Small factories and warehouses move finished pallets from the end of a line to buffer places and low racks all day. They want a driverless pallet stacker for this: a truck that finds its own way without wires in the floor, picks up a pallet, carries it and sets it down at height. People on foot share the aisles.

A specialist maker will sell it through dealers, about 200 a year. Dealers commission and repair it on site with ordinary tools, so wearing parts must be catalogue items and the battery must come out without a crane.

Floors are smooth indoor concrete, with some dust. Pallets are ISO 6780, 1,200 × 1,000 mm, entered from the 1,000 mm side. Their three runners lie lengthways and the bottom is open between them. The entry is 100 mm high and 710 mm wide between the outer runners, and the middle runner is up to 150 mm wide.

| Need | Target or limit |
|---|---|
| Payload | 1,500 kg at 600 mm load centre |
| Lift | 1,600 mm |
| Full lift, laden | 20 s at most |
| Travel speed on open routes | at least 1.2 m/s |
| Length, width, height | 1,700 × 900 × 2,400 mm at most |
| Turning radius | 1,350 mm at most |
| Truck mass with battery | 900 kg at most |
| Running time per charge | 6 h, with top-up charging at stations |
| Safety | ISO 3691-4 |
| Works cost | €20,000 at most, for a dealer price near €30,000 |

---

**Where 1,500 kg goes**

The mass limit settles the layout first. A counterbalanced truck has its front axle at the fork heel, so the load hangs about 750 mm ahead of it. With ballast 600 mm behind that axle I need 1,500 × 750 / 600 = 1,875 kg, twice the whole allowance. The pallets are open below, so I put two legs under the forks and let them roll in between the runners.

The load axle is 1,150 mm from the front face and the load centre 1,050 mm, so the load stays 100 mm inside the wheelbase. With the drive wheel at 200 mm, the payload puts 1,500 × 850 / 950 = 1,342 kg on the load axle. Adding the truck's share I estimate 400 kg on each of four rollers rated 500 kg. They sit in pairs on rockers, so both rollers of a pair keep touching the floor.

Each leg then carries 7.85 kN, 760 mm from its root. A 90 × 50 section has a modulus of 37,500 mm³, so the stress is 159 MPa. I flame-cut both legs and the base from one 50 mm S355 plate, which leaves no weld where they bend most.

The forks lie over the legs with their tops at 84 mm, in an entry 100 mm high. They are 634 mm over both. Each is a bent 6 mm channel with two 20 mm stiffeners that straddle the leg. At the root that section has 7.36 kN × 600 mm × 36.7 / 1.41 million mm⁴ = 115 MPa. The stiffeners' heels pass through slots in the 30 mm carriage plate and are welded behind it.

The length limit decides where the battery goes. Behind the drive unit, its 240 mm depth would bring the truck to 1,782 mm. I stack instead: drive wheel, motor, battery, then the control rack, all between two upright walls. The body is 385 mm deep.

**Lifting 1,600 mm under a 2,400 mm ceiling**

A two-stage mast would be lower when closed, but the limit doesn't ask for that, and it costs a second pair of profiles and more rollers. One stage fits: at full lift the upper rollers stand at 2,090 mm in columns that end at 2,104 mm. The works cost decides for one stage.

A cylinder with the full stroke would rise 1,600 mm out of its barrel and through the ceiling, so leaf chains double the stroke. Rams pushing a crosshead upward would need fewer pulleys, but the crosshead would travel in the open mast, beside people. I hang the two cylinders from the mast head and let them push a yoke down inside the body. In the open only the carriage moves, with its chains and leads, and the chromed plungers stay behind the covers. The price is a pair of fixed head pulleys. Between console and hood that would still leave a gap 746 mm high, through which hands reach the carriage and chains. A fixed screen of 3 mm clear polycarbonate closes it behind the camera. It stands on six posts, its sides are bent back to the columns, and its top rises inside the hood to the mast head.

With an estimated 120 kg of carriage and forks, the lift is 15.9 kN, so the rams give 31.8 kN. Two 40 mm plungers have 2,513 mm², which makes 127 bar before friction; the relief valve opens at 160. A pump of 7.5 l/min moves the forks at 100 mm/s and needs about 1.6 kW of hydraulic power, so a 2.2 kW pack suits. At full stroke each cylinder is 1,856 mm between its ball seats. Taken as a plain 40 mm rod it buckles at π² × 210,000 × 125,700 / 1,856² = 76 kN, against 20 kN at relief. Each chain carries 8 kN and breaks at 44.5 kN.

The load's moment goes into the columns through rollers 380 mm apart: 14.7 kN × 670 / 380 / 2 = 13 kN on each. That calls for rollers 28 mm wide and a channel of 90 × 44 × 14. Half the moment is 4.9 kNm, and cylinder and pulley, 30 mm apart at the mast head, add 0.5. On the channel's 46,000 mm³ that is about 117 MPa. Bronze side pads, set through the hollow roller pins, take up side play.

**One wheel that drives and steers**

Two driven wheels would need a second motor, gearbox and drive. One wheel that turns ±90° lets the truck pivot about its load axle, with the bumper's corner at 1,218 mm radius. Two sprung casters steady the body. Each has 10 mm of stroke, so the drive wheel keeps its load in a hollow.

Rolling 2,300 kg at 2% takes 450 N, or 52 Nm at the 230 mm wheel. The 1.5 kW motor gives 4.8 × 26 × 0.9 = 112 Nm and 1.39 m/s. The brake's 7 Nm becomes 182 Nm; I go no higher, because at about 200 Nm the empty truck would lift its legs.

For steering at rest, suppose all of an estimated 7 kN rubbed at the edge of the 70 mm tread: 0.7 × 7,000 × 0.035 = 172 Nm. A 400 W servo through 50:1 and a 120:24 gear pair gives 1.27 × 250 × 0.8 = 254 Nm. A crossed roller ring carries the wheel load into the drive plate. Its seat and the reducer's are machined in one set-up, which fixes the gear centres.

**Finding the way among people**

The navigation lidar sits at the very top and looks out over the hood. Two safety scanners look out through a slot at the body's front corners, with a pressure-sensitive bumper below. They are blind toward the forks. There I allow only 0.3 m/s, with a safety beam in each fork tip that sees 300 mm. Laden braking is 1,583 N / 2,300 kg = 0.69 m/s², so the truck needs 65 mm plus its reaction, and the beams reach 170 mm past a pallet. Above 300 mm of lift it also creeps at 0.3 m/s.

**Making, wiring and opening it**

At 200 a year, castings and press tools don't pay back. The other plates and the covers are laser-cut, and bent where needed. Columns are sawn channel, pins and most cylinder parts are turned, and the steering gears are hobbed. S355 carries the main loads, S235 makes the walls and most brackets, and DC01 of 2 or 3 mm the covers. The columns are of 20MnV6 and are preheated to 150 °C for welding. The mast screen is routed and bent hot. The bumper rail is an aluminium extrusion, and the pendant's holder is printed in PETG. Drive unit, servo, power pack, chains, bearings, battery, sensors and drives are bought.

Hood cables come down in carriers tied to the barrels. Fork leads run in an energy chain of 48 mm radius. Leads to the drive motor have slack for ±90°. A hose hangs in a U to each cylinder, so it follows the mast's sway.

Weldments are coated first. The drive unit rises into its well from below; then come yoke, cylinders, mast tie, power pack, battery and controls. The carriage is lowered into the columns from above before the mast head closes them. The mast screen goes on before camera and hood; for work behind it, the hood and the camera with its stem come off first. For service, the front panel opens on the battery, which slides out on nylon strips once its leads and one screw are undone. Two key latches free the console.

**Check against the brief**

- Payload: not fully shown. Fork and leg take 115 and 159 MPa, where S355 yields at 335 or more, and the chain breaks at 5.6 times its load. Fatigue of the welds at forks and columns has to be worked out. On the column track I estimate 750 MPa as a line contact, where S355 bears about 820, but 1,170 MPa under the rollers' crown, where it bears about 960: too little for long life. So the columns are ordered in 20MnV6 with a tensile strength of at least 650 MPa, against about 510 for S355. What a track bears grows with that strength, so it is 960 × 650 / 510 = 1,224 MPa, only about 5% more than my estimate. A rolling test must prove the track before release, or the rollers get a flatter crown.
- Lift: met, 1,600 mm. Time: met by calculation, 16 s.
- Speed: met body first, 1.39 m/s. Forks first it is 0.3 m/s, so routes must be planned for that.
- Size: met, 1,542 × 808 × 2,153 mm with bumper, pendant and lidar. The width over the fork-side scanners is still to be checked.
- Turning radius: met, 1,218 mm.
- Mass: met on an estimate of 800 kg; to be weighed.
- Running time: to be tested. The battery's 4.43 kWh lasts 6 h at a mean of 740 W. Two copper strips in the left side take the top-up charge.
- Service: the battery, 41 kg, slides out at 525 mm onto a trolley, without a crane, so that is met. Catalogue wearing parts are partly missed: wheels, rollers, bearings, chains and seals are, but the side pads, chain guides and charging strips are our own. Catalogue parts must replace them. Which sizes on sale fit the roller pins, the chains' run and the charging stations has to be worked out. Repair on site with ordinary tools is open: the carriage's rollers come out only with its 120 kg, over the column tops, and the drive unit only downward, with the truck half a metre up. Lifting gear for both must be found.
- ISO 3691-4: missed until the fork-side scanners are in; the rest is to be tested, including side stability with a raised load. The fork tips have two beams and no full field, so the manual has pallet stations marked as hazard zones. Someone beside or between the beams still goes unseen, so the truck needs safety scanners that cover the load's full width on the fork side. A lowered pallet would blind them, so forks first the load must ride 300 mm up until it is over its place: its runners then hang at 84 + 300 − 100 = 284 mm, and the scanners look out below. Their place beside the columns has to be worked out, and they add cost.
- Dusty floor: braking to be tested. At the drive wheel's least load it takes a grip of 1,583 / 3,900 = 0.41; if dust leaves less, the scanner fields must grow.
- Pallet entry: met, 84 mm high under 100 and 634 wide within 710, with 294 between the forks for the 150 mm runner. These forks don't enter a Euro pallet from its 800 mm side.
- Cost: not costed; quotes and working times must be added up against the €20,000 before release. The single-stage mast, single drive wheel, cut-and-welded steel and catalogue units serve it.

One more limit: a laden leg bends about 6 mm, and only 4 mm separates it from the lowered fork. So the controller lifts each load at least 50 mm before the truck travels.

The model below still lacks the fork-side scanners and the bought wearing parts. I won't release it until both are in, the open sums are done and the tests above are passed.

design.py (build123d, millimetres) builds the pieces and their assembly, and ends with product, the parts list, where each made piece names the folder of its shop programs. Its other words: bodies: what moves as one, the first standing still; joins: how the copies of a body hold; joints: a tree, each at 0 in the pose drawn; after: joints that move first; holds_by: the pair that keeps a setting, or hand, or load; stops: copies that meet at the end of a range; couples: gears, screws, belts and cables; rolls: how it runs on the floor; springs: their two ends; cables: drawn only; order: each copy with the way it comes from, and how far; show: about six seconds of the product at work; comes_out: pulls right out; along: threaded on before the wire is fixed; carries: the load of its use; yearly: how many are made in a year; spec: the ratings, loads, sizes and flows of such a product; drives: what moves each axis; tools: tool points with their payload; unit: two parts of one bought reducer or screw. Part 1 of 5:

FILE: design.py
"""Driverless pallet stacker, 1500 kg at 600 mm, 1600 mm lift. y runs from the front face toward the fork tips."""
import math

from build123d import *


UP, DOWN, LEFT, RIGHT, FRONT, BACK = (0, 0, 1), (0, 0, -1), (-1, 0, 0), (1, 0, 0), (0, -1, 0), (0, 1, 0)
SIDES = (-1, 1)
ON_BASE = (Align.CENTER, Align.CENTER, Align.MIN)
PITCH = {3: 0.5, 4: 0.7, 5: 0.8, 6: 1, 8: 1.25, 10: 1.5, 12: 1.75, 16: 2}
CLEAR = {3: 3.4, 4: 4.5, 5: 5.5, 6: 6.6, 8: 9, 10: 11, 12: 13.5, 16: 17.5}
SUNK_HEAD = 2.24  # ISO 10642, times the thread
DRILL_POINT = 118
PORT_D, PORT_PITCH, PORT_DRILL = 13.157, 1.337, 11.8  # G1/4
SENSOR_D, SENSOR_PITCH, SENSOR_LENGTH = 12, 1, 45  # M12x1

# Body
HALF, DEPTH, CORNER_R, SKIN = 375, 385, 55, 2
INNER = HALF - SKIN
SKIRT_Z, TOP_Z = 27, 1143
SLOPE, SLOPE_Z, BROW_R = 60, 836, 28
BROW_Y = (TOP_Z - SLOPE_Z) / math.tan(math.radians(SLOPE))
SLOT_Z, SLOT_Y = (78, 123), 175
WELD_Y = 70  # the right side is butt welded to the shell here and ground flush
PANEL_Z, PANEL_Y, PANEL_R, SEAM = (172, 752), 98, 25, 1
PANEL_SCREW_X, PANEL_SCREW_Z = (-254, 0, 254), (191, 737)
SIDE_SCREW_Y, SIDE_SCREW_Z = 84, (231, 464, 697)
STRIP_T = 5
VENT_COUNT, VENT_PITCH, VENT_Y, VENT_Z, VENT_LENGTH, VENT_W = 20, 22.5, 275, 284, 60, 7
NOTCH_Y, NOTCH_Z, NOTCH_W = 281, 67, 28
CHARGE_Y, CHARGE_Z, CHARGE_SIZE = 198, 188, (160, 64, 8)
CONTACT_SIZE, CONTACT_R, CONTACT_ROWS = (128, 22, 5), 4, (-13, 13)
CONTACT_BED, CONTACT_STUDS = (CONTACT_SIZE[0] + 0.4, CONTACT_SIZE[1] + 0.4), (-40, 40)
CHARGE_SCREWS = [(a * 72, b * 20) for a in SIDES for b in SIDES]
STUD_D, STUD_SLEEVE, STUD_WASHER, STUD_SPRING = 6, 12, 1.6, 1.5
SOCKET_AT, SOCKET_D, SOCKET_NUT = (250, 880), 32, (36, 5)  # for a hand-held charger, in the right side
BUMPER_Z, BUMPER_H, BUMPER_W = 46, 30, 22
RAIL_H, RAIL_DEPTH, RAIL_BACK, RAIL_WALL, RAIL_MOUTH = 20, 9, 3.5, 2, 10  # a C-rail
FOOT_PLAY, END_SCREW_Y, END_SCREW_SEAT = 0.3, 378, 12  # the bumper's T-foot in it; a screw pins each of its sealed ends
RAIL_SCREW_X, RAIL_SCREW_Y = (-250, 0, 250), (110, 240)
TAB_X, TAB_Y = 328, 228

# Console: x across, s up the slope
SURROUND_T, SURROUND_BAND, SURROUND_IN, SURROUND_END = 3, 22, 345, 296
LID_HALF, LID_S, LID_END, LID_TOP = 363, 11, 235, TOP_Z + SKIN
LID_TONGUE, TONGUE_RAMP, STUD_NOTCH = (40, 20, 12.6), (12, 20), 22  # width, length, fork; the tip's length and angle
SCREEN_S, SCREEN_SIZE, SCREEN_CUT, GLASS_SIZE = 164, (206, 160), (192, 138), (155, 115)
GLASS_Z, GASKET_T, GASKET_SQUEEZE = 4, 1.5, 0.3
SCREEN_STUDS = [(a * 70, b * 75.5) for a in SIDES for b in SIDES]
BUTTON_HOLE, BUTTON_D = 22.3, 22  # IEC 60947-5-1
KEY_AT, SELECTOR_AT, STOP_AT = (-236, 192), (-282, 128), (224, 192)
BUTTONS_AT = [(-198, 128), (192, 128), (268, 128)]
COLLAR_FLUTES = 18
CONTROLS_AT = [KEY_AT, SELECTOR_AT, STOP_AT, *BUTTONS_AT]
LATCH_X, LATCH_S, LATCH_SIZE, LATCH_CUT = 197, 42, (76, 32), (70, 26)
LOCK_X, LOCK_D = 17, 11
LATCH_DEPTH, LATCH_CLAMP_X, LATCH_CLAMP_T, LOCK_SQUARE, LOCK_THREAD = 10, -12, 2, 7, 10
PAWL_Z, PAWL_T, PAWL_W, PAWL_REACH, LATCH_TURN = -15.5, 3, 14, (24, 32), 90  # the pawl grips 8 of the surround's underside, and a quarter turn of the key frees it
DECK_Z, DECK_Y = LID_TOP + 1, 225
DECK_SCREWS = [(s * x, y) for s in SIDES for x, y in ((245, 246), (100, 360))]
ANTENNA_X, ANTENNA_Y, ANTENNA_H = 139, 318, 85
SWITCH_CABLES, CAMERA_CABLE, CABLE_HOLE = (-321, 262), (45, 260), 16

# Chassis
SLAB_Z, SLAB_T = 24, 50
SLAB_TOP = SLAB_Z + SLAB_T
FORK_X, LEG_W, LEG_END, LEG_ROOT_R = 232, 90, 1050, 12
FOOT_LAND, FOOT_BEVEL = 12, 12  # the slab behind each column, and the weld bevel round the column's foot
CHEEK_T, CHEEK_Y, LEG_NOSE = 10, (960, 1275), 30
AXLE_Y, PIVOT_Z, PIVOT_D, PIVOT_THREAD = 1150, 44, 20, 17
ROLLER_D, ROLLER_W, TANDEM = 74, 70, 100
ROCKER_T, ROCKER_IN, BUSH_D = 8, 36, 23
AXLE_END_D, AXLE_END, AXLE_THREAD, AXLE_SINK = 14, 4.5, 19, 11.5
ROCKER_STOP, STOP_SCREW, STOP_HOLE, ROCKER_SWING = (27, 6), (10, 16), 14, 4.1
BEARING = (20, 47, 14)  # 6204
WALL_X, WALL_T, WALL_Y = 183, 15, (75, 280)
WALL_OUT = WALL_X + WALL_T
SHELF_Z, SHELF_T = 160, 12
CASTER_X, CASTER_Y, CASTER_D, CASTER_TRAIL = 283, 155, 70, 20
CASTER_STROKE, CASTER_SPRING, CASTER_THREAD = 10, (27, 37, 54, 100), 14  # spring: bore, outside, fitted length, seat
CASTER_SCREWS = [(a * 20, b * 20) for a in SIDES for b in SIDES]
SCANNER_X, SCANNER_Y, SCANNER_SCREW = 311, 74, 14
SLOT_WALL_Y, SLOT_WALL_T, SLOT_WALL_X = 67, 4, 250
CASTER_RELIEF = (90, CASTER_D + CASTER_STROKE + 4 - SLAB_TOP)  # in the slot wall over each caster, which swivels under it at full stroke
READER_X, READER_SCREWS, READER_Z = -118, (-17, 17), 90
FINDER_Z, FINDER_SCREWS = 100, (-30, 30)
BULKHEAD_Y, BULKHEAD_T, BULKHEAD_HALF, PIN_NOTCH = 377, 10, 258, (32, 24)
BULKHEAD_BACK = BULKHEAD_Y + BULKHEAD_T
TIE_Z, TIE_T, TIE_Y = 1090, 20, 200
TIE_TOP = TIE_Z + TIE_T
BULKHEAD_SCREWS = [(x, z) for z in (SLAB_Z + SLAB_T / 2, TIE_Z + TIE_T / 2) for x in (-130, 0, 130)]
SEAT_SIZE, SEAT_SCREW = (36, 60, 30), (354, 262)
WALL_SCREWS = [(s * (WALL_X + WALL_T / 2), y) for s in SIDES for y in (218, 256)]

# Mast
TRACK = 62
COLUMN = (90, 44, 14)  # width, depth, wall, for rollers that bear that load
YOKE_GUIDE = (80, 39, 9)
COLUMN_X, COLUMN_Y, COLUMN_TOP = 372, 345, 2104
COLUMN_FRONT, COLUMN_BACK = COLUMN_Y - COLUMN[0] / 2, COLUMN_Y + COLUMN[0] / 2
MAST_POST_X, MAST_POST_Z, MAST_POST_H = 358, (1240, 1610, 1980), 44
MAST_SCREEN_HALF, MAST_SCREEN_Z, MAST_SCREEN_T, MAST_SCREEN_GAP = 370, (1153, 2056), 3, 5
MAST_SCREEN_Y = COLUMN_FRONT - MAST_POST_H - MAST_SCREEN_T
GUIDE_Y = 240
HEAD_Z, HEAD_T, HEAD_Y, HEAD_FRONT, EAR_T, EAR_Z = 2062, 25, 275, 305, 10, (1825, 2100)
HEAD_END_Y, HEAD_NOTCH_X, HEAD_STOP_Y = 235, 302, (378, 400)  # the head plate passes in front of each column to its ear, and reaches over the cheek's shoulder
EAR_SCREW_Z = (1860, 1955, 2050)
HEAD_RIB, BRACKET_HALF = (12, 70), 32
HOOD_HALF, HOOD_Y, HOOD_BACK, HOOD_MID, HOOD_SWEEP, HOOD_R = 384, 148, 383, 165, 11.5, 40
HOOD_EAR_Z, HOOD_LOW, HOOD_DIP, HOOD_TOP = 1820, 1894, 2034, 2104
HOOD_SCREWS = [(y, z) for y in (320, 370) for z in (1846, 2080)]
LIDAR_Y, LIDAR_Z, LIDAR_BASE = 208, 2036, 106
LIDAR_LIGHT, LIDAR_LIGHT_Z = (86, 13), 18
LIDAR_SCREWS = [(a * 40, b * 40) for a in SIDES for b in SIDES]
GUARD_SIZE, GUARD_Y, GUARD_T, GUARD_CABLE_Y = (160, 135, 62), 217.5, 3, 54
CLINCH_HOLE = 6.4
GUARD_SCREWS = [(a * 63, b * 50) for a in SIDES for b in SIDES]
BRACKET_T, BRACKET_Z, BRACKET_Y, BRACKET_SCREW_X = 4, 1888, 152, 55
STEM_H, STEM_NECK, STEM_THREAD, CAMERA_D, CAMERA_H = 58, (26, 26, 38), 20, 86, 53
SWITCH_Z = (1186, 1561, 2035)  # the third, inside the hood, stops the pump at the top
SWITCH_SCREW_X, SWITCH_X, SWITCH_BRACKET_T = (-359, -343), -321, 3
SWITCH_GAP, SWITCH_LENGTH = 2.5, 30  # the two nuts set the gap to the carriage cheek
LOWERED_X, TRAVEL_LIFT, LOWERED_GAP = 215, 300, 3  # a switch in the bulkhead sees the carriage plate up to this lift
PENDANT_Y, PENDANT_Z, PENDANT_SIZE, HOLDER_WALL = 338, 1186, (52, 32, 150), 4
HOLDER_SCREW_Z = (25, 75)
FAN_X, FAN_Y, FAN_Z, FAN_SIZE, FAN_HOLES, FAN_BRACKET_T = -333, 244, 600, (80, 25), 71.5, 4
FAN_BRACKET_SCREWS = [(-359, FAN_Z + s * 25) for s in SIDES]

# Lift
LIFT = 1600
STROKE = LIFT / 2
CHAIN_X, CHAIN_PITCH, CHAIN_LINKS, CHAIN_LAYER, CHAIN_H, CHAIN_PIN_D = 283, 12.7, 237, 4.6, 11.6, 5  # leaf chain LH0846, ISO 4347
PULLEY_TREAD, PULLEY_FLANGE, PULLEY_GROOVE, PULLEY_W = 64, 81, 26, 32
PULLEY_R, PULLEY_ROOT_R = (PULLEY_TREAD + CHAIN_H) / 2, 1.5
NEEDLE = (30, 35, 47, 30)  # NA6906, sealed: bore, raceway, outside, width
PRESS, BALL_PRESS = 0.03, 0.012  # interference of needle rings and welded pins, and of ball bearing rings
HEAD_PULLEY = (342, 2010)
YOKE_PULLEY = (HEAD_PULLEY[0] - 2 * PULLEY_R, 950)
LUG_PIN = (HEAD_PULLEY[0] + PULLEY_R, 340)
CHAIN_RUNS = 2 * HEAD_PULLEY[1] - LUG_PIN[1] - YOKE_PULLEY[1] + 2 * math.pi * PULLEY_R
ANCHOR_PIN = (YOKE_PULLEY[0] - PULLEY_R, YOKE_PULLEY[1] + CHAIN_LINKS * CHAIN_PITCH - CHAIN_RUNS)  # where the chain's links end
ANCHOR_D, ANCHOR_HEAD, ANCHOR_LENGTH, ANCHOR_SLOT = 28, (-6.5, 18), 147, (5, 8)
ANCHOR_THREAD, ANCHOR_RELIEF, ANCHOR_WASHER, JAM_NUT_H = 16, (13, 4), 3, 8  # the thread takes up 67, 2.2% of the chain, which is then worn out
PIN_D, PIN_SEAT, PIN_COLLAR, PIN_BEVEL, PIN_PLATE_X, PIN_PLATE_T = 30, 36, 41, 6, 239, 25
CLIP_T, CLIP_GROOVE, GROOVE_W = 1.5, 28.6, 1.6  # DIN 471
MAST_ROLLER, ROLLER_HUB, ROLLER_CROWN = (61.6, 42, 28), 20, 2000  # outside, raceway, width; the hub's width; the tread's radius across
ROLLER_LEAN = (TRACK - MAST_ROLLER[0]) / 2  # the load sets lower rollers on the front flange and upper ones on the rear
ROLLER_COLLAR, ROLLER_PIN_LENGTH, ROLLER_THREAD = 2.5, 26.5, 32
PAD_D, PAD_T, PAD_STEM, PAD_RELIEF, PAD_KEY, PAD_LOCK = 24, 3.5, 18, (9.4, 3), 5, 12
PAD_OUT = 1.8  # each pad is screwed out of its pin, 0 to 4, for 0.2 of side play: a key reaches it through the pin, and a set screw jams it
CARRIAGE_ROLLER_Z, YOKE_ROLLER_Z, OVERTRAVEL = (110, 490), (908, 1045), 4  # the lower rollers stay 5 above the slab; the carriage plate would land on the legs after 3
CARRIAGE_HALF, CARRIAGE_Y, CARRIAGE_T, CARRIAGE_TOP = 370, 420, 30, 395
CARRIAGE_CHEEK_X, CARRIAGE_CHEEK_T, CHEEK_REACH, CHEEK_LOBE = 306, 20, 32, 27
SWITCH_Y = COLUMN_Y - CHEEK_REACH - SWITCH_GAP
LUG_W, LUG_H, LUG_NOSE, LUG_SCREW_Z = 30, 70, 11, (-20, -50)
FORK_Y = CARRIAGE_Y + CARRIAGE_T
# The wide forks, 634 over both, are for ISO 6780 pallets 1200 x 1000 with three runners: they enter the open 1000 side, 100 high and 710 between the outer blocks.
FORK_LENGTH, FORK_W, FORK_H, FORK_T, FORK_R, FORK_TOP = 1070, 170, 56, 6, 8, 84
FORK_TAPER, NOSE_H, NOSE_HALF, NOSE_R = 910, 40, (FORK_W / 2 - FORK_T, 28), 20
TONGUE_NECK, FORK_BEVEL = (70, 5), 5  # relief where the bends end; the root's weld bevel
STIFFENER_T, STIFFENER_X, STIFFENER_LENGTH, STIFFENER_H, HEEL_TOP = 20, 51, 500, 56, 230
FORK_CABLE_X, FORK_SENSOR_Z, PALLET_SENSOR_Z, PALLET_SENSOR_SUNK = 157, 60, 100, 2
PALLET_SENSOR_LENGTH, PLUG_THREAD, PLUG_SIZE = 35, 6, (10, 17, 22)  # its angled plug (across, deep, high) passes the bulkhead and its flush screws by 9
LEG_ROOF = FORK_TOP - FORK_T - 1
LOWERED_Z = LEG_ROOF + TRAVEL_LIFT
GUIDE_BLOCK_Y, GUIDE_BLOCK, GUIDE_GROOVE, GUIDE_POSTS, POST_H, GUIDE_WASHER = 332, (38, 50, 64), (26, 4), (-10, 10), 100, 1.6
GUIDE_Z = TIE_TOP + POST_H + GUIDE_WASHER
RAM_X, RAM_Y, RAM_D, BARREL_D, BARREL_WALL = 200, 312, 40, 50, 3
BARREL_BORE = BARREL_D - 2 * BARREL_WALL
YOKE_TOP, YOKE_PAD_T, YOKE_BEAM_Y, YOKE_BEAM = 996, 40, 336, (20, 100)
GLAND_D, GLAND_FLANGE, GLAND_H, GLAND_THREAD, GLAND_PITCH = 62, 24, 50, 52, 1.5
GLAND_BORE, GLAND_RELIEF, HEAD_THREAD = 40.3, (49.4, 2.65), (4.5, 29)
WIPER, ROD_SEAL, GUIDE_BAND = (48, 2, 5), (50, 11, 8), (43, 34, 10)  # groove: diameter, start, width
RAM_HEAD_Z, RAM_HEAD_H, RAM_SOCKET, RAM_PORT = YOKE_TOP + GLAND_FLANGE, 65, 6, 46
CAP_H, CAP_SPIGOT, CAP_PLUG, CAP_THREAD, BLEED_Z, BLEED_D = 20, (20, 35.2), 6, 18, 10, 4
BLEED_THREAD, BLEED_SEAT = 10, 3
BARREL_Z = RAM_HEAD_Z + RAM_HEAD_H - RAM_SOCKET
BALL_SEAT = (21, 23.2, 36, 10)  # DIN 6319 for M20: bores of ball washer and cone seat, outside, height together
CAP_Z = HEAD_Z - BALL_SEAT[3] - CAP_H
BARREL_LENGTH = CAP_Z - BARREL_Z
FOOT_SEAT_D, FOOT_HOLE, FOOT_ROCK, FOOT_SCREW = 42, 24, 0.5, (20, 40, 16, 22)  # the plunger's ball seat is sunk in the yoke's pad; its shoulder screw (ISO 7379) lets it rock by 1.9 degrees
PLUNGER_Z, PLUNGER_LENGTH = YOKE_TOP - FOOT_ROCK, FOOT_ROCK + GLAND_H + STROKE
PILOT, PILOT_DRILL, PILOT_DEPTH, PILOT_FIT, PLUNGER_THREAD = (20, 8), 19.5, 9, 0.03, (26, 34)  # the piston's spigot in the plunger; the threads at foot and top
PISTON_D, PISTON_FLATS, PISTON_H, PISTON_BORE = 43.6, 41, 120, 12.2
BLOCK_SIZE, BLOCK_PORT_X, BLOCK_GALLERY_Z, BLOCK_GALLERY_D, BLOCK_SCREW_X = (90, 30, 45), 20, 20, 8, 32
PORT_DEPTH, BLOCK_DRILLED = 13, (16, 65, 26)  # end port, gallery, lower ports
PIPE_D, ELBOW_X, UNION_H, PIPE_SOCKET = 10, 150, 24, 8  # fittings for 10L, ISO 8434-1
LINK_HOSE, LINK_LOW, STANDPIPE, FERRULE = (13, 6), 815, 24, (17, 30)  # a hose to each cylinder: outside and bore, its lowest point, its ends
CARRIER_SIZE, CARRIER_PITCH, CARRIER_LINKS, CARRIER_Z, CARRIER_TURN = (36, 18), 20, 41, 1135, (250, 231)
ENCODER_X, ENCODER_Z, ENCODER_SCREWS, WIRE_Y, WIRE_POST_Z = 70, 125, (-25, 25), 403, 370
ENCODER_WAY, FORK_WAY, WAY_D = (140, ENCODER_Z), (-128, 1060), 24  # cable holes in the bulkhead
LOOP_Y, LOOP_SIZE, LOOP_R, LOOP_END_Z, LOOP_END_H, LOOP_SCREWS = 401, (15, 20), 48, (1000, 200), 30, (-14, 14)  # the energy chain to the carriage
LOOP_X = (FORK_WAY[0], FORK_WAY[0] + 2 * LOOP_R)  # its fixed and its moving run
LOOP_GUIDE, LOOP_GUIDE_Z, LOOP_GUIDE_OUT = (5, 20), (130, 990), 13.5

# Drive and steering
DRIVE_Y, WHEEL_D, WHEEL_W = 200, 230, 70
WHEEL_Z = WHEEL_D / 2
WHEEL_BOLTS, WHEEL_PCR = 5, 36
CASE_TOP, IDLER_X, MOTOR_Z, MOTOR_D, MOTOR_H, BRAKE_H = 276, 67, 304, 110, 150, 32
HELICAL, TRACTION_RATIO = 3.5, 26
MODULE, RING_TEETH, PINION_TEETH, BACKLASH, GEAR_W, GEAR_HUB = 2, 120, 24, 0.15, 20, 2
SLEW_BORE, SLEW_SPLIT, SLEW_D, SLEW_H, SLEW_PCR = 115, 178, 240, 28, (69.5, 108.5)  # crossed roller ring RU178
SLEW_Z = CASE_TOP + GEAR_W + GEAR_HUB
SLEW_TOP, SLEW_SEAT, SLEW_FIT, REDUCER_FIT = SLEW_Z + SLEW_H, 5, 0.15, 0.04  # their play takes 0.07 at most of the gears' 0.3 of backlash
DRIVE_PLATE_Z, DRIVE_PLATE_T, FIXTURE_HOLES = SLEW_TOP - SLEW_SEAT, 20, [(s * x, y) for s in SIDES for x, y in ((165, 20), (140, 108))]
DRIVE_PLATE_TOP = DRIVE_PLATE_Z + DRIVE_PLATE_T
PINION_ANGLE, PINION_CENTRES = 210, MODULE * (RING_TEETH + PINION_TEETH) / 2
PINION_X, PINION_Y = PINION_CENTRES * math.cos(math.radians(PINION_ANGLE)), DRIVE_Y + PINION_CENTRES * math.sin(math.radians(PINION_ANGLE))
PINION_BORE, PINION_H, PINION_HUB_D, KEY_W, KEYWAY_TO = 20, 32, 40, 6, 12.8
REDUCER_SCREWS, REDUCER_SPIGOT, REDUCER_H, SERVO_H = [(a * 32, b * 32) for a in SIDES for b in SIDES], 60, 70, 95
WELL_BACK = [(WALL_X - 1, 262), (110, 329, 3)]
DOG_T, DOG_R, HOME_Y, HOME_T = 10, 91, 86.5, 8
HOME_SCREWS = [(s * 14, 118) for s in SIDES]

# Supply and controls
TRAY_Z, TRAY_T, TRAY_Y, TRAY_SCREW_Y, TRAY_SCREW_Z = 523, 4, (16, 276), (84, 250), 497
TRAY_FLANGE, TRAY_LIP, TOE_Z = 36, (150, 298, 36), 22
BAY_HALF = WALL_X - 0.5  # tray and rack go in with play, and their screws draw the flanges out to the walls
BATTERY_SIZE, BATTERY_Y, STRAP_T, STRAP_W, STRAP_FOOT = (362, 240, 196), 164, 3, 40, 15
STRAP_SCREW_Y, BATTERY_PAD, PAD_FITTED = BATTERY_Y - BATTERY_SIZE[1] / 2 - STRAP_FOOT - 2, (40, 40, 3), 2
TOE_RAMP, SLIDE_W, SLIDE_T, FLOOR_SLIDE, WALL_SLIDE = (13, 3.5), 25, 1.5, (145, 255), (180, 190)  # slides: middle and length
BATTERY_Z = TRAY_Z + SLIDE_T
RACK_Y, RACK_Z, RACK_T, RACK_SCREW_Y, RACK_SCREW_Z = 237, (745, 1045), 4, 264, (775, 1015)
HEAT_T, HEAT_Y, HEAT_Z = 6, (60, 198), (200, 730)
HEAT_SCREWS = [(y, z) for y in (90, 185) for z in (212, 718)]
# Units on the controller rack: x, z, width, height, depth
COMPUTER, SAFETY, NETWORK = (-95, 980, 160, 110, 50), (-115, 875, 120, 64, 55), (0, 875, 96, 64, 35)
CONVERTER, FUSE, SPEAKER = (115, 875, 120, 64, 42), (25, 790, 100, 40, 35), (130, 810, 88, 60, 30)
PRECHARGE = (130, 762, 88, 28, 30)
CONTACTOR_X, CONTACTOR = (-138, -66), (790, 68, 44, 58)
BOARD_AT, BOARD_SIZE, BOARD_T, STANDOFF_H = (83, 985), (170, 100), 1.6, 12
BOARD_HOLES = [(x, s * 44) for x in (-79, 0, 79) for s in SIDES]
PLUG_ROW = 42
# The board's plugs: x, row, JST series, pins. Only plugs that may change places are alike.
PLUGS = {"computer": (-66, -1, "XH", 4), "safety": (-51, -1, "XH", 4), "battery": (-36, -1, "XH", 4), "network": (-23, -1, "XH", 2), "fan": (-13, -1, "PH", 2),
         "brake": (11, -1, "PH", 4), "valve": (22, -1, "EH", 2), "charging": (32.5, -1, "EH", 3), "sounder": (43, -1, "PH", 3), "lidar": (52.5, -1, "XH", 2), "supply": (67, -1, "VH", 2),
         "reader": (-76, 0, "XH", 4), "finder": (76, 0, "XH", 4), "console": (-61, 1, "XH", 7), "pallet": (-41, 1, "XH", 5), "low switch": (-26.5, 1, "XH", 3),
         "high switch": (-13, 1, "EH", 4), "home": (14, 1, "PH", 5), "screen": (32, 1, "XH", 2), "encoder": (56, 1, "XH", 4)}
# Motor drives on the heat plate: y, z, width, height, depth
BIG_DRIVE_Z, BIG_DRIVE, SMALL_DRIVE = (455, 625), (129, 134, 150, 55), (129, 295, 120, 110, 42)
PACK_X, PACK_Y, PACK_BLOCK, MOUNT_H, MOUNT_STUDS = 280, 115, 70, 20, (25, 12)
TANK_SIZE, TANK_X, TANK_R = (150, 154, 180), 5, 25  # 3.6 l inside, 2.8 usable; the plungers take 2.0
ELBOW_REACH, ELBOW_DROP, HOSE_R = RAM_X - GLAND_D / 2 - ELBOW_X, 30, 80
PACK_Z = SHELF_Z + SHELF_T + MOUNT_H + TANK_SIZE[2] + PACK_BLOCK / 2
# The pack stands on three mounts in compression, 130 N on the outer one and 55 on each other; two more, 230 higher, steady it from the wall and carry no weight.
PACK_FEET = [(230, PACK_Y - 52), (230, PACK_Y + 52), (330, PACK_Y)]
PACK_STEADIES, STEADY_THREAD, STEADY_WASHER = [(PACK_Y + s * 28, PACK_Z + 18) for s in SIDES], 9, 1.6

CONSOLE = Plane(origin=(0, 0, SLOPE_Z), x_dir=RIGHT, z_dir=(0, -math.sin(math.radians(SLOPE)), math.cos(math.radians(SLOPE))))
LID_FACE = CONSOLE.offset(SKIN)


def facing(point, way, x_dir=None):
    """A place whose z points along way."""
    return Plane(origin=point, z_dir=way, x_dir=x_dir).location


def ring_of(count, radius, start=0):
    """Points evenly spaced on a circle."""
    return [(radius * math.cos(a), radius * math.sin(a)) for a in (math.radians(start + 360 * k / count) for k in range(count))]


def outline(corners, plane=Plane.XY):
    """A sketch through the corners (u, v) or (u, v, radius)."""
    with BuildSketch(plane) as sketch:
        Polygon(*[c[:2] for c in corners], align=None)
        for u, v, radius in (c for c in corners if len(c) == 3):
            fillet(sketch.vertices().sort_by_distance((u, v, 0))[0], radius)
    return sketch.sketch if sketch.sketch.faces()[0].normal_at().dot(plane.z_dir) > 0 else Sketch([-sketch.sketch.faces()[0]])


def both_halves(corners):
    """The corners of the right half, followed by their mirror images."""
    return [*corners, *[(-c[0], *c[1:]) for c in reversed(corners)]]


def folded(corners, thickness, plane=Plane.XY):
    """The section of a bent sheet: its outer face runs anticlockwise through the corners (u, v, inner radius), the metal lies to the left."""
    points = [Vector(*c[:2]) for c in corners]
    ways = [(b - a).normalized() for a, b in zip(points, points[1:])]
    left = [Vector(-w.Y, w.X) for w in ways]
    near, far = [corners[0]], [tuple(points[0] + left[0] * thickness)[:2]]
    for k in range(1, len(points) - 1):
        inward = ways[k - 1].cross(ways[k]).Z > 0
        shifted = points[k] + (left[k - 1] + left[k]) * (thickness / (1 + left[k - 1].dot(left[k])))
        near.append((*corners[k][:2], corners[k][2] + thickness * inward))
        far.append((shifted.X, shifted.Y, corners[k][2] + thickness * (not inward)))
    return outline([*near, corners[-1], tuple(points[-1] + left[-1] * thickness)[:2], *reversed(far)], plane)


def half_section(corners):
    """The section (diameter, z) of a turned piece."""
    return outline([(c[0] / 2, *c[1:]) for c in corners], Plane.XZ)


def gear_section(teeth):
    """Involute teeth of 20 degrees, the first on +x."""
    pitch_r = MODULE * teeth / 2
    base_r, root_r, tip_r = pitch_r * math.cos(math.radians(20)), pitch_r - 1.25 * MODULE, pitch_r + MODULE

    def flank_angle(r):
        pressure = math.acos(min(base_r / max(r, root_r), 1))
        return (math.pi * MODULE / 2 - BACKLASH) / (2 * pitch_r) + math.tan(math.radians(20)) - math.radians(20) - math.tan(pressure) + pressure

    def point(r, side):
        return r * math.cos(flank_angle(r)), side * r * math.sin(flank_angle(r))

    start_r = max(base_r, root_r)
    with BuildSketch() as tooth:
        with BuildLine():
            for side in SIDES:
                ThreePointArc(*[point(r, side) for r in (start_r, pitch_r, tip_r)])
            RadiusArc(point(tip_r, -1), point(tip_r, 1), -tip_r)
            Polyline(point(start_r, 1), point(root_r - 1, 1), point(root_r - 1, -1), point(start_r, -1))
        make_face()
    with BuildSketch() as sketch:
        Circle(root_r)
        with PolarLocations(0, teeth):
            add(tooth.sketch)
    return sketch.sketch


def boss(points, way, d, height, mode=Mode.ADD):
    """Round bosses that rise from the points along way."""
    with Locations(*[facing(p, way) for p in points]):
        Cylinder(d / 2, height, align=ON_BASE, mode=mode)


def block(x, y, z, mode=Mode.ADD):
    """A box between the given pairs of coordinates."""
    with Locations((min(x), min(y), min(z))):
        Box(*[abs(b - a) for a, b in (x, y, z)], align=Align.MIN, mode=mode)


def holes(points, way, d, depth):
    """Holes drilled from the points along way."""
    boss(points, way, d, depth, Mode.SUBTRACT)


def tapped(points, way, d, depth):
    """Blind threads, with the tap drill three pitches deeper."""
    holes(points, way, d, depth)
    holes(points, way, round(d - PITCH[d] + 0.001, 1), depth + 3 * PITCH[d])


def countersunk(points, way, d, depth):
    """Clearance holes for ISO 10642 screws."""
    holes(points, way, CLEAR[d], depth)
    with Locations(*[facing(p, way) for p in points]):
        Cone(SUNK_HEAD * d / 2, d / 2, (SUNK_HEAD - 1) * d / 2, align=ON_BASE, mode=Mode.SUBTRACT)


def on_plane(points, z=0, centre=(0, 0)):
    """Points (u, v) about a centre, at a height."""
    return [(centre[0] + u, centre[1] + v, z) for u, v in points]


# ---- Chassis

def make_base_slab():
    """Both legs are cut in one piece with it, so no weld lies where they bend most. It is solid under the columns, and reaches past them for their welds."""
    edge, inside, outside, land = INNER - 0.5, FORK_X - LEG_W / 2, FORK_X + LEG_W / 2, COLUMN_BACK + FOOT_LAND
    with BuildPart() as slab:
        extrude(outline(both_halves([
            (edge, HALF - edge, CORNER_R - HALF + edge), (edge, land, 10), (318, land, 5), (308, COLUMN_BACK, 5), (outside, COLUMN_BACK, LEG_ROOT_R), (outside, LEG_END),
            (inside, LEG_END), (inside, BULKHEAD_Y, LEG_ROOT_R)])), SLAB_T)
        holes([(0, DRIVE_Y, 0)], UP, 254, SLAB_T)
        holes([(s * CASTER_X, CASTER_Y, 0) for s in SIDES], UP, 134, SLAB_T)
        block((-edge, 14 - edge), (COLUMN_FRONT - FOOT_LAND - NOTCH_W, COLUMN_FRONT - FOOT_LAND), (0, SLAB_T), Mode.SUBTRACT)
        tapped([(x, HALF - edge, BUMPER_Z - SLAB_Z) for x in RAIL_SCREW_X], BACK, 4, 12)
        for s in SIDES:
            tapped([(s * edge, y, BUMPER_Z - SLAB_Z) for y in (*RAIL_SCREW_Y, END_SCREW_Y)], (-s, 0, 0), 4, 12)
        tapped([(x, BULKHEAD_Y, z - SLAB_Z) for x, z in BULKHEAD_SCREWS[:3]], FRONT, 8, 18)
    return slab.part


def make_leg_nose():
    with BuildPart() as nose:
        block((-LEG_W / 2, LEG_W / 2), (0, LEG_NOSE), (0, SLAB_T))
    return nose.part


def make_leg_cheek():
    start, end, low, high = CHEEK_Y[0] - AXLE_Y, CHEEK_Y[1] - AXLE_Y, SLAB_Z - PIVOT_Z, SLAB_TOP - PIVOT_Z
    with BuildPart() as cheek:
        extrude(outline([(start, low + 8), (start + 40, low), (end, low, 8), (end, high, 8), (start + 40, high), (start, high - 8)], Plane.YZ), CHEEK_T)
        holes([(0, 0, 0)], RIGHT, PIVOT_D, CHEEK_T)
        holes([(0, *ROCKER_STOP)], RIGHT, STOP_SCREW[0], CHEEK_T)
    return cheek.part


def make_rocker():
    with BuildPart() as rocker:
        with BuildSketch(Plane.YZ):
            with Locations((0, -2)):
                RectangleRounded(TANDEM + 44, 46, 16)
        extrude(amount=ROCKER_T)
        holes([(0, 0, 0)], RIGHT, BUSH_D, ROCKER_T)
        holes([(0, s * ROCKER_STOP[0], ROCKER_STOP[1]) for s in SIDES], RIGHT, STOP_HOLE, ROCKER_T)
        axles = [(ROCKER_T, s * TANDEM / 2, ROLLER_D / 2 - PIVOT_Z) for s in SIDES]
        holes(axles, LEFT, AXLE_END_D, ROCKER_T)
        countersunk(axles, LEFT, 8, ROCKER_T)
    return rocker.part


def make_roller_axle():
    end, shoulder, spigot = ROCKER_IN + AXLE_END, ROLLER_W / 2 - BEARING[2], AXLE_END_D - 0.04
    seat = BEARING[0] + BALL_PRESS
    half = [(25, shoulder), (seat, shoulder), (seat, ROCKER_IN - 0.5), (seat - 1, ROCKER_IN), (spigot, ROCKER_IN), (spigot, end - 0.4), (spigot - 0.8, end), (AXLE_SINK, end), (0, end - AXLE_SINK / 2)]
    with BuildPart() as axle:
        revolve(half_section([*[(d, -z) for d, z in reversed(half)], *half]), Axis.Z)
        for s in SIDES:
            tapped([(0, 0, s * end)], (0, 0, -s), 8, AXLE_THREAD)
    return axle.part


def make_pivot_pin():
    grip, d = LEG_W + 2 * CHEEK_T, PIVOT_D - 0.05
    with BuildPart() as pin:
        revolve(half_section([(0, -4), (27, -4), (28, -3.5), (28, 0), (d, 0), (d, grip - 1), (d - 2, grip), (0, grip)]), Axis.Z)
        tapped([(0, 0, grip)], DOWN, 8, PIVOT_THREAD)
    return pin.part


def channel_section(width, depth, wall):
    return outline(both_halves([(width / 2, 0), (width / 2, depth), (width / 2 - wall, depth), (width / 2 - wall, wall)]))


def make_column(side):
    """The web lies along x; the flange that faces the front is on the side -side. Its threads are blind, so the track stays whole."""
    width, depth, wall = COLUMN

    def in_front_flange(places):
        tapped([(-side * width / 2, COLUMN_X - abs(x), z - SLAB_TOP) for x, z in places], (side, 0, 0), 5, 8)

    with BuildPart() as column:
        extrude(channel_section(*COLUMN), COLUMN_TOP - SLAB_TOP)
        foot = column.edges().group_by(Axis.Z)[0]
        chamfer([foot.sort_by(Axis.X)[0], foot.sort_by(Axis.X)[-1], foot.sort_by(Axis.Y)[0]], FOOT_BEVEL)  # filled by the weld
        holes([(0, 0, z - SLAB_TOP) for z in EAR_SCREW_Z], BACK, 10, wall)
        in_front_flange([(MAST_POST_X, z) for z in MAST_POST_Z])
        if side < 0:
            in_front_flange([*[(x, z) for x in SWITCH_SCREW_X for z in SWITCH_Z], *FAN_BRACKET_SCREWS])
            holes([(COLUMN_Y - PENDANT_Y, 0, PENDANT_Z + z - SLAB_TOP) for z in HOLDER_SCREW_Z], BACK, 5, wall)
    return column.part


def make_left_column():
    return make_column(-1)


def make_right_column():
    return make_column(1)


def make_yoke_guide():
    with BuildPart() as guide:
        extrude(channel_section(*YOKE_GUIDE), TIE_Z - SLAB_TOP)
    return guide.part


def make_wall(side):
    front, back = WALL_Y
    with BuildPart() as wall:
        extrude(outline([(front, SLAB_TOP), (back, SLAB_TOP), (back, TIE_Z), (TIE_Y, TIE_Z), (TIE_Y, 880, 40), (front, 740, 20)], Plane.YZ), WALL_T)
        tapped([(WALL_T / 2, y, TIE_Z) for x, y in WALL_SCREWS[:2]], DOWN, 8, 18)
        holes([*[(0, y, TRAY_SCREW_Z) for y in TRAY_SCREW_Y], *[(0, RACK_SCREW_Y, z) for z in RACK_SCREW_Z]], RIGHT, 6, WALL_T)
        if side > 0:
            holes([(0, y, z) for y, z in PACK_STEADIES], RIGHT, CLEAR[8], WALL_T)
        else:
            holes([(0, y, z) for y, z in HEAT_SCREWS], RIGHT, 6, WALL_T)
    return wall.part


def make_left_wall():
    return make_wall(-1)


def make_right_wall():
    return make_wall(1)


def make_drive_plate():
    """The seats of slewing ring and reducer are cut in one set-up, and fix the gears' centres. It stays bolted to its fixture while it is stitched to the walls."""
    with BuildPart() as plate:
        extrude(outline(both_halves([(WALL_X, WALL_Y[0] - DRIVE_Y), (WALL_X, 78), (162, 78), (162, 130, 20)])), DRIVE_PLATE_T)
        # The steering dog meets the ends of the wider sector just past 90 degrees each way.
        with BuildSketch():
            Circle(DOG_R + 2)
            with Locations((0, -20)):
                Rectangle(200, 100, align=(Align.CENTER, Align.MAX), mode=Mode.SUBTRACT)
            Circle(84)
        extrude(amount=DRIVE_PLATE_T, mode=Mode.SUBTRACT)
        pinion = (PINION_X, PINION_Y - DRIVE_Y)
        holes([(*pinion, 0)], UP, REDUCER_SPIGOT + REDUCER_FIT, DRIVE_PLATE_T)
        holes(on_plane(REDUCER_SCREWS, 0, pinion) + on_plane(HOME_SCREWS), UP, 6, DRIVE_PLATE_T)
        holes(on_plane(ring_of(6, SLEW_PCR[1]) + FIXTURE_HOLES), UP, CLEAR[8], DRIVE_PLATE_T)
        seat = SLEW_D + SLEW_FIT
        revolve(half_section([(0, 0), (seat + 2, 0), (seat, 1), (seat, SLEW_SEAT), (0, SLEW_SEAT)]), Axis.Z, mode=Mode.SUBTRACT)
    return plate.part


def make_gear_guard():
    """It closes the drive's well toward the openings beside the bulkhead."""
    with BuildPart() as guard:
        extrude(folded(both_halves(WELL_BACK), SKIN), DRIVE_PLATE_Z - SLAB_TOP)
    return guard.part


def make_shelf():
    """Caster and scanner hang under it. The power pack stands on the right one, straight above the caster."""
    with BuildPart() as shelf:
        extrude(outline([(WALL_OUT, 30, 10), (345, 30, 25), (345, 198, 10), (WALL_OUT, 198)]), SHELF_T)
        holes(on_plane(CASTER_SCREWS, 0, (CASTER_X, CASTER_Y)) + on_plane(PACK_FEET), UP, CLEAR[8], SHELF_T)
        holes([(SCANNER_X + s * SCANNER_SCREW, SCANNER_Y + s * SCANNER_SCREW, 0) for s in SIDES], UP, CLEAR[4], SHELF_T)
    return shelf.part


def make_slot_wall():
    length, height = CASTER_RELIEF
    with BuildPart() as wall:
        extrude(folded([(2 - INNER, SLOT_Y), (-SLOT_WALL_X, SLOT_WALL_Y, 4), (SLOT_WALL_X, SLOT_WALL_Y, 4), (INNER - 2, SLOT_Y)], SLOT_WALL_T), SLOT_Z[1] + 5 - SLAB_TOP)
        for s in SIDES:
            wing = Vector(s * (INNER - 2 - SLOT_WALL_X), SLOT_Y - SLOT_WALL_Y).normalized()
            with BuildSketch(Plane(origin=(s * CASTER_X, CASTER_Y, 0), x_dir=wing, z_dir=s * wing.cross(Vector(UP)))):
                RectangleRounded(length, 2 * height, 4)
            extrude(amount=CASTER_D, mode=Mode.SUBTRACT)
        holes([(READER_X + x, SLOT_WALL_Y, READER_Z - SLAB_TOP) for x in READER_SCREWS], BACK, 4, SLOT_WALL_T)
        holes([(x, SLOT_WALL_Y, FINDER_Z - SLAB_TOP) for x in FINDER_SCREWS], BACK, 4, SLOT_WALL_T)
    return wall.part


def make_tie_seat():
    with BuildPart() as seat:
        Box(*SEAT_SIZE, align=(Align.CENTER, Align.MAX, Align.MAX))
        holes([(0, SEAT_SCREW[1] - COLUMN_FRONT, 0)], DOWN, 12, SEAT_SIZE[2])
    return seat.part


def make_mast_tie():
    slot = BARREL_D / 2 + 1
    with BuildPart() as tie:
        extrude(outline(both_halves([(COLUMN_X, TIE_Y, 10), (COLUMN_X, COLUMN_FRONT - 10, 3), (CHAIN_X - 15, COLUMN_FRONT - 10, 4), (CHAIN_X - 15, 322, 4), (CHAIN_X + 20, 322, 3), (CHAIN_X + 20, 352, 5),
                                     (RAM_X + slot, 352), (RAM_X + slot, RAM_Y), (RAM_X - slot, RAM_Y), (RAM_X - slot, BULKHEAD_Y)])), TIE_T)
        holes([(s * RAM_X, RAM_Y, 0) for s in SIDES], UP, 2 * slot, TIE_T)
        holes([(s * CHAIN_X, ANCHOR_PIN[0], 0) for s in SIDES], UP, CLEAR[ANCHOR_THREAD], TIE_T)
        holes([(s * SEAT_SCREW[0], SEAT_SCREW[1], 0) for s in SIDES], UP, CLEAR[12], TIE_T)
        holes(on_plane(WALL_SCREWS), UP, CLEAR[8], TIE_T)
        holes([(*SWITCH_CABLES, 0)], UP, CABLE_HOLE, TIE_T)
        holes([(s * BLOCK_SCREW_X, RAM_Y, 0) for s in SIDES], UP, CLEAR[6], TIE_T)
        holes(on_plane(DECK_SCREWS) + [(s * TAB_X, TAB_Y, 0) for s in SIDES], UP, 6, TIE_T)
        holes([(s * CHAIN_X + x, GUIDE_BLOCK_Y, 0) for s in SIDES for x in GUIDE_POSTS], UP, 6, TIE_T)
        tapped([(x, BULKHEAD_Y, z - TIE_Z) for x, z in BULKHEAD_SCREWS[3:]], FRONT, 8, 18)
    return tie.part


def make_bulkhead():
    """A notch in each edge lets the chain's lug pin out while the forks are down."""
    (depth, width), z = PIN_NOTCH, LUG_PIN[1]
    notch = [(BULKHEAD_HALF, z - width / 2, 3), (BULKHEAD_HALF - depth, z - width / 2, 5), (BULKHEAD_HALF - depth, z + width / 2, 5), (BULKHEAD_HALF, z + width / 2, 3)]
    with BuildPart() as bulkhead:
        extrude(outline(both_halves([(175, SLAB_Z + 4, 8), (175, SLAB_TOP + 4, 4), (BULKHEAD_HALF, SLAB_TOP + 4, 8), *notch, (BULKHEAD_HALF, TOP_Z, 8)]), Plane.XZ), -BULKHEAD_T)
        countersunk([(x, BULKHEAD_T, z) for x, z in BULKHEAD_SCREWS], FRONT, 8, BULKHEAD_T)
        holes([(ENCODER_X + x, 0, ENCODER_Z) for x in ENCODER_SCREWS], BACK, CLEAR[5], BULKHEAD_T)
        holes([(x, 0, z) for x, z in (ENCODER_WAY, FORK_WAY)], BACK, WAY_D, BULKHEAD_T)
        holes([(LOOP_X[0] + x, 0, LOOP_END_Z[0] + LOOP_END_H / 2) for x in LOOP_SCREWS], BACK, 4, BULKHEAD_T)
        holes([(LOWERED_X, 0, LOWERED_Z)], BACK, SENSOR_D, BULKHEAD_T)
    return bulkhead.part


def make_loop_guide():
    """One stands on each side of the energy chain."""
    with BuildPart() as guide:
        block((-LOOP_GUIDE[0] / 2, LOOP_GUIDE[0] / 2), (0, LOOP_GUIDE[1]), LOOP_GUIDE_Z)
    return guide.part


# ---- Mast head and hood

def make_head_plate():
    """The columns rise past it, so that the upper rollers run to their very top."""
    front, (stop, back), finger = COLUMN_FRONT - 0.5, HEAD_STOP_Y, CARRIAGE_CHEEK_X + CARRIAGE_CHEEK_T
    with BuildPart() as plate:
        extrude(outline(both_halves([(140, HEAD_FRONT, 10), (160, HEAD_Y, 10), (220, HEAD_Y, 20), (280, HEAD_END_Y, 20), (COLUMN_X, HEAD_END_Y), (COLUMN_X, front), (HEAD_NOTCH_X, front, 8),
                                     (HEAD_NOTCH_X, stop, 5), (finger, stop, 3), (finger, back, 3), (275, back, 10), (255, HOOD_BACK, 10)])), HEAD_T)
        holes([(s * RAM_X, RAM_Y, 0) for s in SIDES], UP, CAP_SPIGOT[0] + 2, HEAD_T)
        tapped([(s * BRACKET_SCREW_X, HEAD_FRONT, HEAD_T / 2) for s in SIDES], BACK, 8, 16)
    return plate.part


def make_head_rib():
    """It keeps the head plate from bowing between cylinders and pulleys."""
    with BuildPart() as rib:
        block((-PIN_PLATE_X, PIN_PLATE_X), (-HEAD_RIB[0], 0), (-HEAD_RIB[1], 0))
    return rib.part

def make_head_ear(side):
    with BuildPart() as ear:
        extrude(outline([(300, EAR_Z[0], 8), (HOOD_BACK, EAR_Z[0], 8), (HOOD_BACK, EAR_Z[1], 4), (HEAD_END_Y - 5, EAR_Z[1], 4), (HEAD_END_Y - 5, HEAD_Z - 20, 10), (300, HEAD_Z - 110, 40)], Plane.YZ), side * EAR_T)
        countersunk([(side * EAR_T, COLUMN_Y, z) for z in EAR_SCREW_Z], (-side, 0, 0), 10, EAR_T)
        holes([(0, y, z) for y, z in HOOD_SCREWS], (side, 0, 0), 5, EAR_T)
    return ear.part


def make_left_ear():
    return make_head_ear(-1)


def make_right_ear():
    return make_head_ear(1)


def make_pulley_bracket():
    rise, half = HEAD_Z - HEAD_PULLEY[1], BRACKET_HALF
    with BuildPart() as bracket:
        extrude(outline([(-half, rise), (-half, -half, 28), (half, -half, 14), (half, rise)], Plane.YZ), PIN_PLATE_T)
        holes([(0, 0, 0)], RIGHT, PIN_SEAT, PIN_PLATE_T)
    return bracket.part


def make_hood():
    sweep = math.radians(HOOD_SWEEP)
    shoulder_y = HOOD_Y + (HOOD_HALF - HOOD_MID) * math.tan(sweep)
    half = [(HOOD_MID, HOOD_Y, 3), (HOOD_HALF, shoulder_y, HOOD_R - SKIN), (HOOD_HALF, HOOD_BACK)]
    with BuildPart() as hood:
        extrude(folded([*[(-c[0], *c[1:]) for c in reversed(half)], *half], SKIN, Plane.XY.offset(HOOD_EAR_Z)), HOOD_TOP - HOOD_EAR_Z)
        extrude(outline([(0, HOOD_LOW), (265, HOOD_LOW, 40), (282, HOOD_EAR_Z, 14), (HOOD_BACK, HOOD_EAR_Z, 8), (HOOD_BACK, HOOD_TOP, 3), (0, HOOD_TOP)], Plane.YZ),
                HOOD_HALF + 1, both=True, mode=Mode.INTERSECT)
        block((-HOOD_MID - 5, HOOD_MID + 5), (0, HOOD_BACK), (HOOD_DIP, HOOD_TOP), Mode.SUBTRACT)
        for s in SIDES:
            along = Vector(s * math.cos(sweep), math.sin(sweep), 0)
            facet = Plane(origin=(s * HOOD_MID, HOOD_Y, 0), x_dir=along, z_dir=along.cross(Vector(UP)))
            extrude(outline([(0, HOOD_DIP), (122, HOOD_DIP, 66), (131, HOOD_TOP, 7), (150, HOOD_TOP), (150, HOOD_TOP + 5), (0, HOOD_TOP + 5)], facet), 10, both=True, mode=Mode.SUBTRACT)
            holes([(s * HOOD_HALF, y, z) for y, z in HOOD_SCREWS], (-s, 0, 0), CLEAR[5], SKIN)
    return hood.part


def make_mast_screen():
    """Clear, between deck and mast head. The sensor bracket passes through its notch and the camera's lead through a slot; its holes leave play for heat."""
    half, (low, high), back = MAST_SCREEN_HALF, MAST_SCREEN_Z, COLUMN_FRONT - MAST_SCREEN_GAP
    with BuildPart() as screen:
        extrude(folded([(-half, back), (-half, MAST_SCREEN_Y, 3), (half, MAST_SCREEN_Y, 3), (half, back)], MAST_SCREEN_T, Plane.XY.offset(low)), high - low)
        extrude(outline(both_halves([(80, BRACKET_Z - 6, 5), (80, LIDAR_Z - 10), (160, LIDAR_Z - 10, 5), (160, high + 5)]), Plane.XZ), -COLUMN_FRONT, mode=Mode.SUBTRACT)
        block((30, 56), (MAST_SCREEN_Y, MAST_SCREEN_Y + MAST_SCREEN_T), (1855, BRACKET_Z), Mode.SUBTRACT)
        holes([(s * MAST_POST_X, MAST_SCREEN_Y, z) for s in SIDES for z in MAST_POST_Z], BACK, 6, MAST_SCREEN_T)
    return screen.part


def make_sensor_bracket():
    reach, rise = BRACKET_Y - HEAD_FRONT, HEAD_Z + HEAD_T - BRACKET_Z
    with BuildPart() as bracket:
        extrude(folded([(reach, 0), (0, 0, 5), (0, rise)], BRACKET_T, Plane.YZ), 75, both=True)
        holes([(0, LIDAR_Y - HEAD_FRONT, 0)], UP, CLEAR[10], BRACKET_T)
        holes([(CAMERA_CABLE[0], CAMERA_CABLE[1] - HEAD_FRONT, 0)], UP, CABLE_HOLE, BRACKET_T)
        holes([(s * BRACKET_SCREW_X, 0, rise - HEAD_T / 2) for s in SIDES], FRONT, CLEAR[8], BRACKET_T)
    return bracket.part


def make_lidar_shelf():
    front, back = BRACKET_Y - LIDAR_Y, HEAD_FRONT - BRACKET_T - LIDAR_Y
    with BuildPart() as shelf:
        extrude(outline(both_halves([(155, front, 5), (155, 30, 10), (75, back)])), -BRACKET_T)
        holes(on_plane(LIDAR_SCREWS) + on_plane(GUARD_SCREWS, 0, (0, GUARD_Y - LIDAR_Y)), DOWN, CLEAR[5], BRACKET_T)
        holes([(0, 0, 0)], DOWN, 20, BRACKET_T)
    return shelf.part


def make_lidar_guard():
    width, depth, height = GUARD_SIZE
    half = width / 2
    with BuildPart() as guard:
        extrude(folded([(55, 0), (half, 0, 3), (half, height, 9), (-half, height, 9), (-half, 0, 3), (-55, 0)], GUARD_T, Plane.XZ), depth / 2, both=True)
        with BuildSketch(Plane.YZ):
            with Locations((0, height / 2 - 2)):
                RectangleRounded(depth - 36, 24, 8)
        extrude(amount=half, both=True, mode=Mode.SUBTRACT)
        holes([(0, LIDAR_Y - GUARD_Y, height)], DOWN, 84, GUARD_T)
        holes([(0, GUARD_CABLE_Y, height)], DOWN, CABLE_HOLE, GUARD_T)
        holes(on_plane(GUARD_SCREWS), UP, CLINCH_HOLE, GUARD_T)
    return guard.part


def make_camera_stem():
    neck, low, high = STEM_NECK
    with BuildPart() as stem:
        revolve(half_section([(0, -12), (10, -12), (12, -11), (12, -4), (9.4, -4), (9.4, 0), (30, 0), (30, 8), (36, 11), (36, low), (neck, low), (neck, high), (44, high),
                              (46, high + 1), (46, STEM_H), (0, STEM_H)]), Axis.Z)
        tapped([(0, 0, STEM_H)], DOWN, 10, STEM_THREAD)
    return stem.part


def make_switch_bracket():
    with BuildPart() as bracket:
        with BuildSketch(Plane.XZ):
            with Locations((-334 - SWITCH_X, 0)):
                RectangleRounded(72, 38, 3)
            with Locations(*[(x - SWITCH_X, 0) for x in SWITCH_SCREW_X]):
                SlotOverall(28, CLEAR[5], rotation=90, mode=Mode.SUBTRACT)
            with Locations((5, 0)):
                SlotOverall(25, 8.5, mode=Mode.SUBTRACT)
        extrude(amount=SWITCH_BRACKET_T)
    return bracket.part


def make_pendant_holder():
    width, depth = PENDANT_SIZE[0] / 2 + 0.4, PENDANT_SIZE[1] + 0.6
    with BuildPart() as holder:
        extrude(outline([(0, -width - 3), (0, width + 3), (-depth - HOLDER_WALL - 2, width + 3, 3), (-depth - HOLDER_WALL - 2, -width - 3, 3)], Plane.XY.offset(-4)), 102)
        block((-HOLDER_WALL, -HOLDER_WALL - depth), (-width, width), (0, 100), Mode.SUBTRACT)
        block((-HOLDER_WALL, -50), (3 - width, width - 3), (3, 100), Mode.SUBTRACT)
        countersunk([(-HOLDER_WALL, 0, z) for z in HOLDER_SCREW_Z], RIGHT, 5, HOLDER_WALL)
    return holder.part


# ---- Carriage and forks

def make_carriage_plate():
    # Each leg passes under it between two slots for the stiffeners' heels; the inner slot is wider below, for the tip sensor's lead
    notch, slot, top, lead = STIFFENER_X, STIFFENER_X + STIFFENER_T + 0.5, HEEL_TOP, FORK_SENSOR_Z + 6
    with BuildPart() as plate:
        extrude(outline(both_halves([
            (FORK_CABLE_X - 4, SLAB_Z), (FORK_CABLE_X - 4, lead, 3), (FORK_X - slot, lead), (FORK_X - slot, top), (FORK_X - notch, top), (FORK_X - notch, LEG_ROOF),
            (FORK_X + notch, LEG_ROOF), (FORK_X + notch, top), (FORK_X + slot, top), (FORK_X + slot, SLAB_Z), (CARRIAGE_HALF, SLAB_Z, 5), (CARRIAGE_HALF, CARRIAGE_TOP, 5)]), Plane.XZ), -CARRIAGE_T)
        holes([(0, 0, PALLET_SENSOR_Z)], BACK, SENSOR_D, CARRIAGE_T)
        tapped([(ENCODER_X, 0, WIRE_POST_Z)], BACK, 6, 12)
        tapped([(LOOP_X[1] + x, 0, LOOP_END_Z[1] + LOOP_END_H / 2) for x in LOOP_SCREWS], BACK, 4, 11)
        countersunk([(s * CHAIN_X, CARRIAGE_T, LUG_PIN[1] + z) for s in SIDES for z in LUG_SCREW_Z], FRONT, 12, CARRIAGE_T)
    return plate.part


def leaning(y, heights):
    """The axes of a lower and an upper roller."""
    return [(y + s * ROLLER_LEAN, z) for s, z in zip(SIDES, heights)]


def make_carriage_cheek():
    """Its lobe rises past the head plate with the upper roller."""
    shoulder, back, low, top = HEAD_Z - LIFT - OVERTRAVEL, CARRIAGE_Y - COLUMN_Y, CARRIAGE_ROLLER_Z[0] - 30, CARRIAGE_ROLLER_Z[1] + CHEEK_LOBE
    with BuildPart() as cheek:
        extrude(outline([(-CHEEK_REACH, low, 18), (back, low), (back, CARRIAGE_TOP - 10), (HEAD_STOP_Y[1] - COLUMN_Y, shoulder, 5), (CHEEK_LOBE, shoulder, 4),
                         (CHEEK_LOBE, top, 18), (-CHEEK_LOBE, top, 18), (-CHEEK_LOBE, shoulder), (-CHEEK_REACH, shoulder - 5)], Plane.YZ), CARRIAGE_CHEEK_T)
        holes([(0, *at) for at in leaning(0, CARRIAGE_ROLLER_Z)], RIGHT, PIN_SEAT, CARRIAGE_CHEEK_T)
    return cheek.part


def make_chain_lug():
    """A comb like the anchor's: it carries the chain pin on both sides of each plate."""
    back, top = CARRIAGE_Y - LUG_PIN[0], -ANCHOR_HEAD[0]
    with BuildPart() as lug:
        block((-LUG_W / 2, LUG_W / 2), (-LUG_NOSE, back), (top - LUG_H, top))
        for s in SIDES:
            block((s * CHAIN_LAYER - ANCHOR_SLOT[0] / 2, s * CHAIN_LAYER + ANCHOR_SLOT[0] / 2), (-LUG_NOSE, back), (-ANCHOR_SLOT[1], top), Mode.SUBTRACT)
        holes([(-LUG_W / 2, 0, 0)], RIGHT, CHAIN_PIN_D, LUG_W)
        tapped([(0, back, z) for z in LUG_SCREW_Z], FRONT, 12, 23)
    return lug.part


def tongue_corners():
    return [(NOSE_HALF[0], FORK_TAPER), (NOSE_HALF[1], FORK_LENGTH - FORK_T, NOSE_R), (-NOSE_HALF[1], FORK_LENGTH - FORK_T, NOSE_R), (-NOSE_HALF[0], FORK_TAPER)]


def bent_fork():
    half, (neck, length), (heel, tip) = FORK_W / 2, TONGUE_NECK, tongue_corners()[:2]
    shoulder = heel[0] + (tip[0] - heel[0]) * length / (tip[1] - heel[1])
    with BuildPart() as fork:
        extrude(folded([(half, -FORK_H), (half, 0, FORK_R), (-half, 0, FORK_R), (-half, -FORK_H)], FORK_T, Plane.XZ), -FORK_TAPER)
        extrude(outline([(FORK_TAPER - 130, -FORK_H), (FORK_TAPER, -FORK_H), (FORK_TAPER, -NOSE_H)], Plane.YZ), half, both=True, mode=Mode.SUBTRACT)
        extrude(outline(both_halves([(neck, FORK_TAPER), (neck, FORK_TAPER + length), (shoulder, FORK_TAPER + length), tip])), -FORK_T)
    return fork.part


def make_fork():
    with BuildPart() as fork:
        add(bent_fork())
        extrude(outline([(0, -FORK_BEVEL), (FORK_BEVEL, 0), (0, 0)], Plane.YZ), FORK_W / 2, both=True, mode=Mode.SUBTRACT)
    return fork.part


def make_fork_nose():
    with BuildPart() as nose:
        extrude(folded(tongue_corners()[::-1], FORK_T), -NOSE_H)
        holes([(0, FORK_LENGTH, FORK_SENSOR_Z - FORK_TOP)], FRONT, SENSOR_D, FORK_T)
    return nose.part


def make_fork_stiffener():
    """An L: its heel stands in a slot of the carriage plate and is welded behind it."""
    top, depth = HEEL_TOP - FORK_TOP + FORK_T, STIFFENER_H
    with BuildPart() as stiffener:
        extrude(outline([(0, 0), (0, top), (-CARRIAGE_T - 8, top), (-depth, top - 50), (-depth, -depth, 20), (250, -depth), (STIFFENER_LENGTH, -25, 5), (STIFFENER_LENGTH, 0)], Plane.YZ), STIFFENER_T)
    return stiffener.part
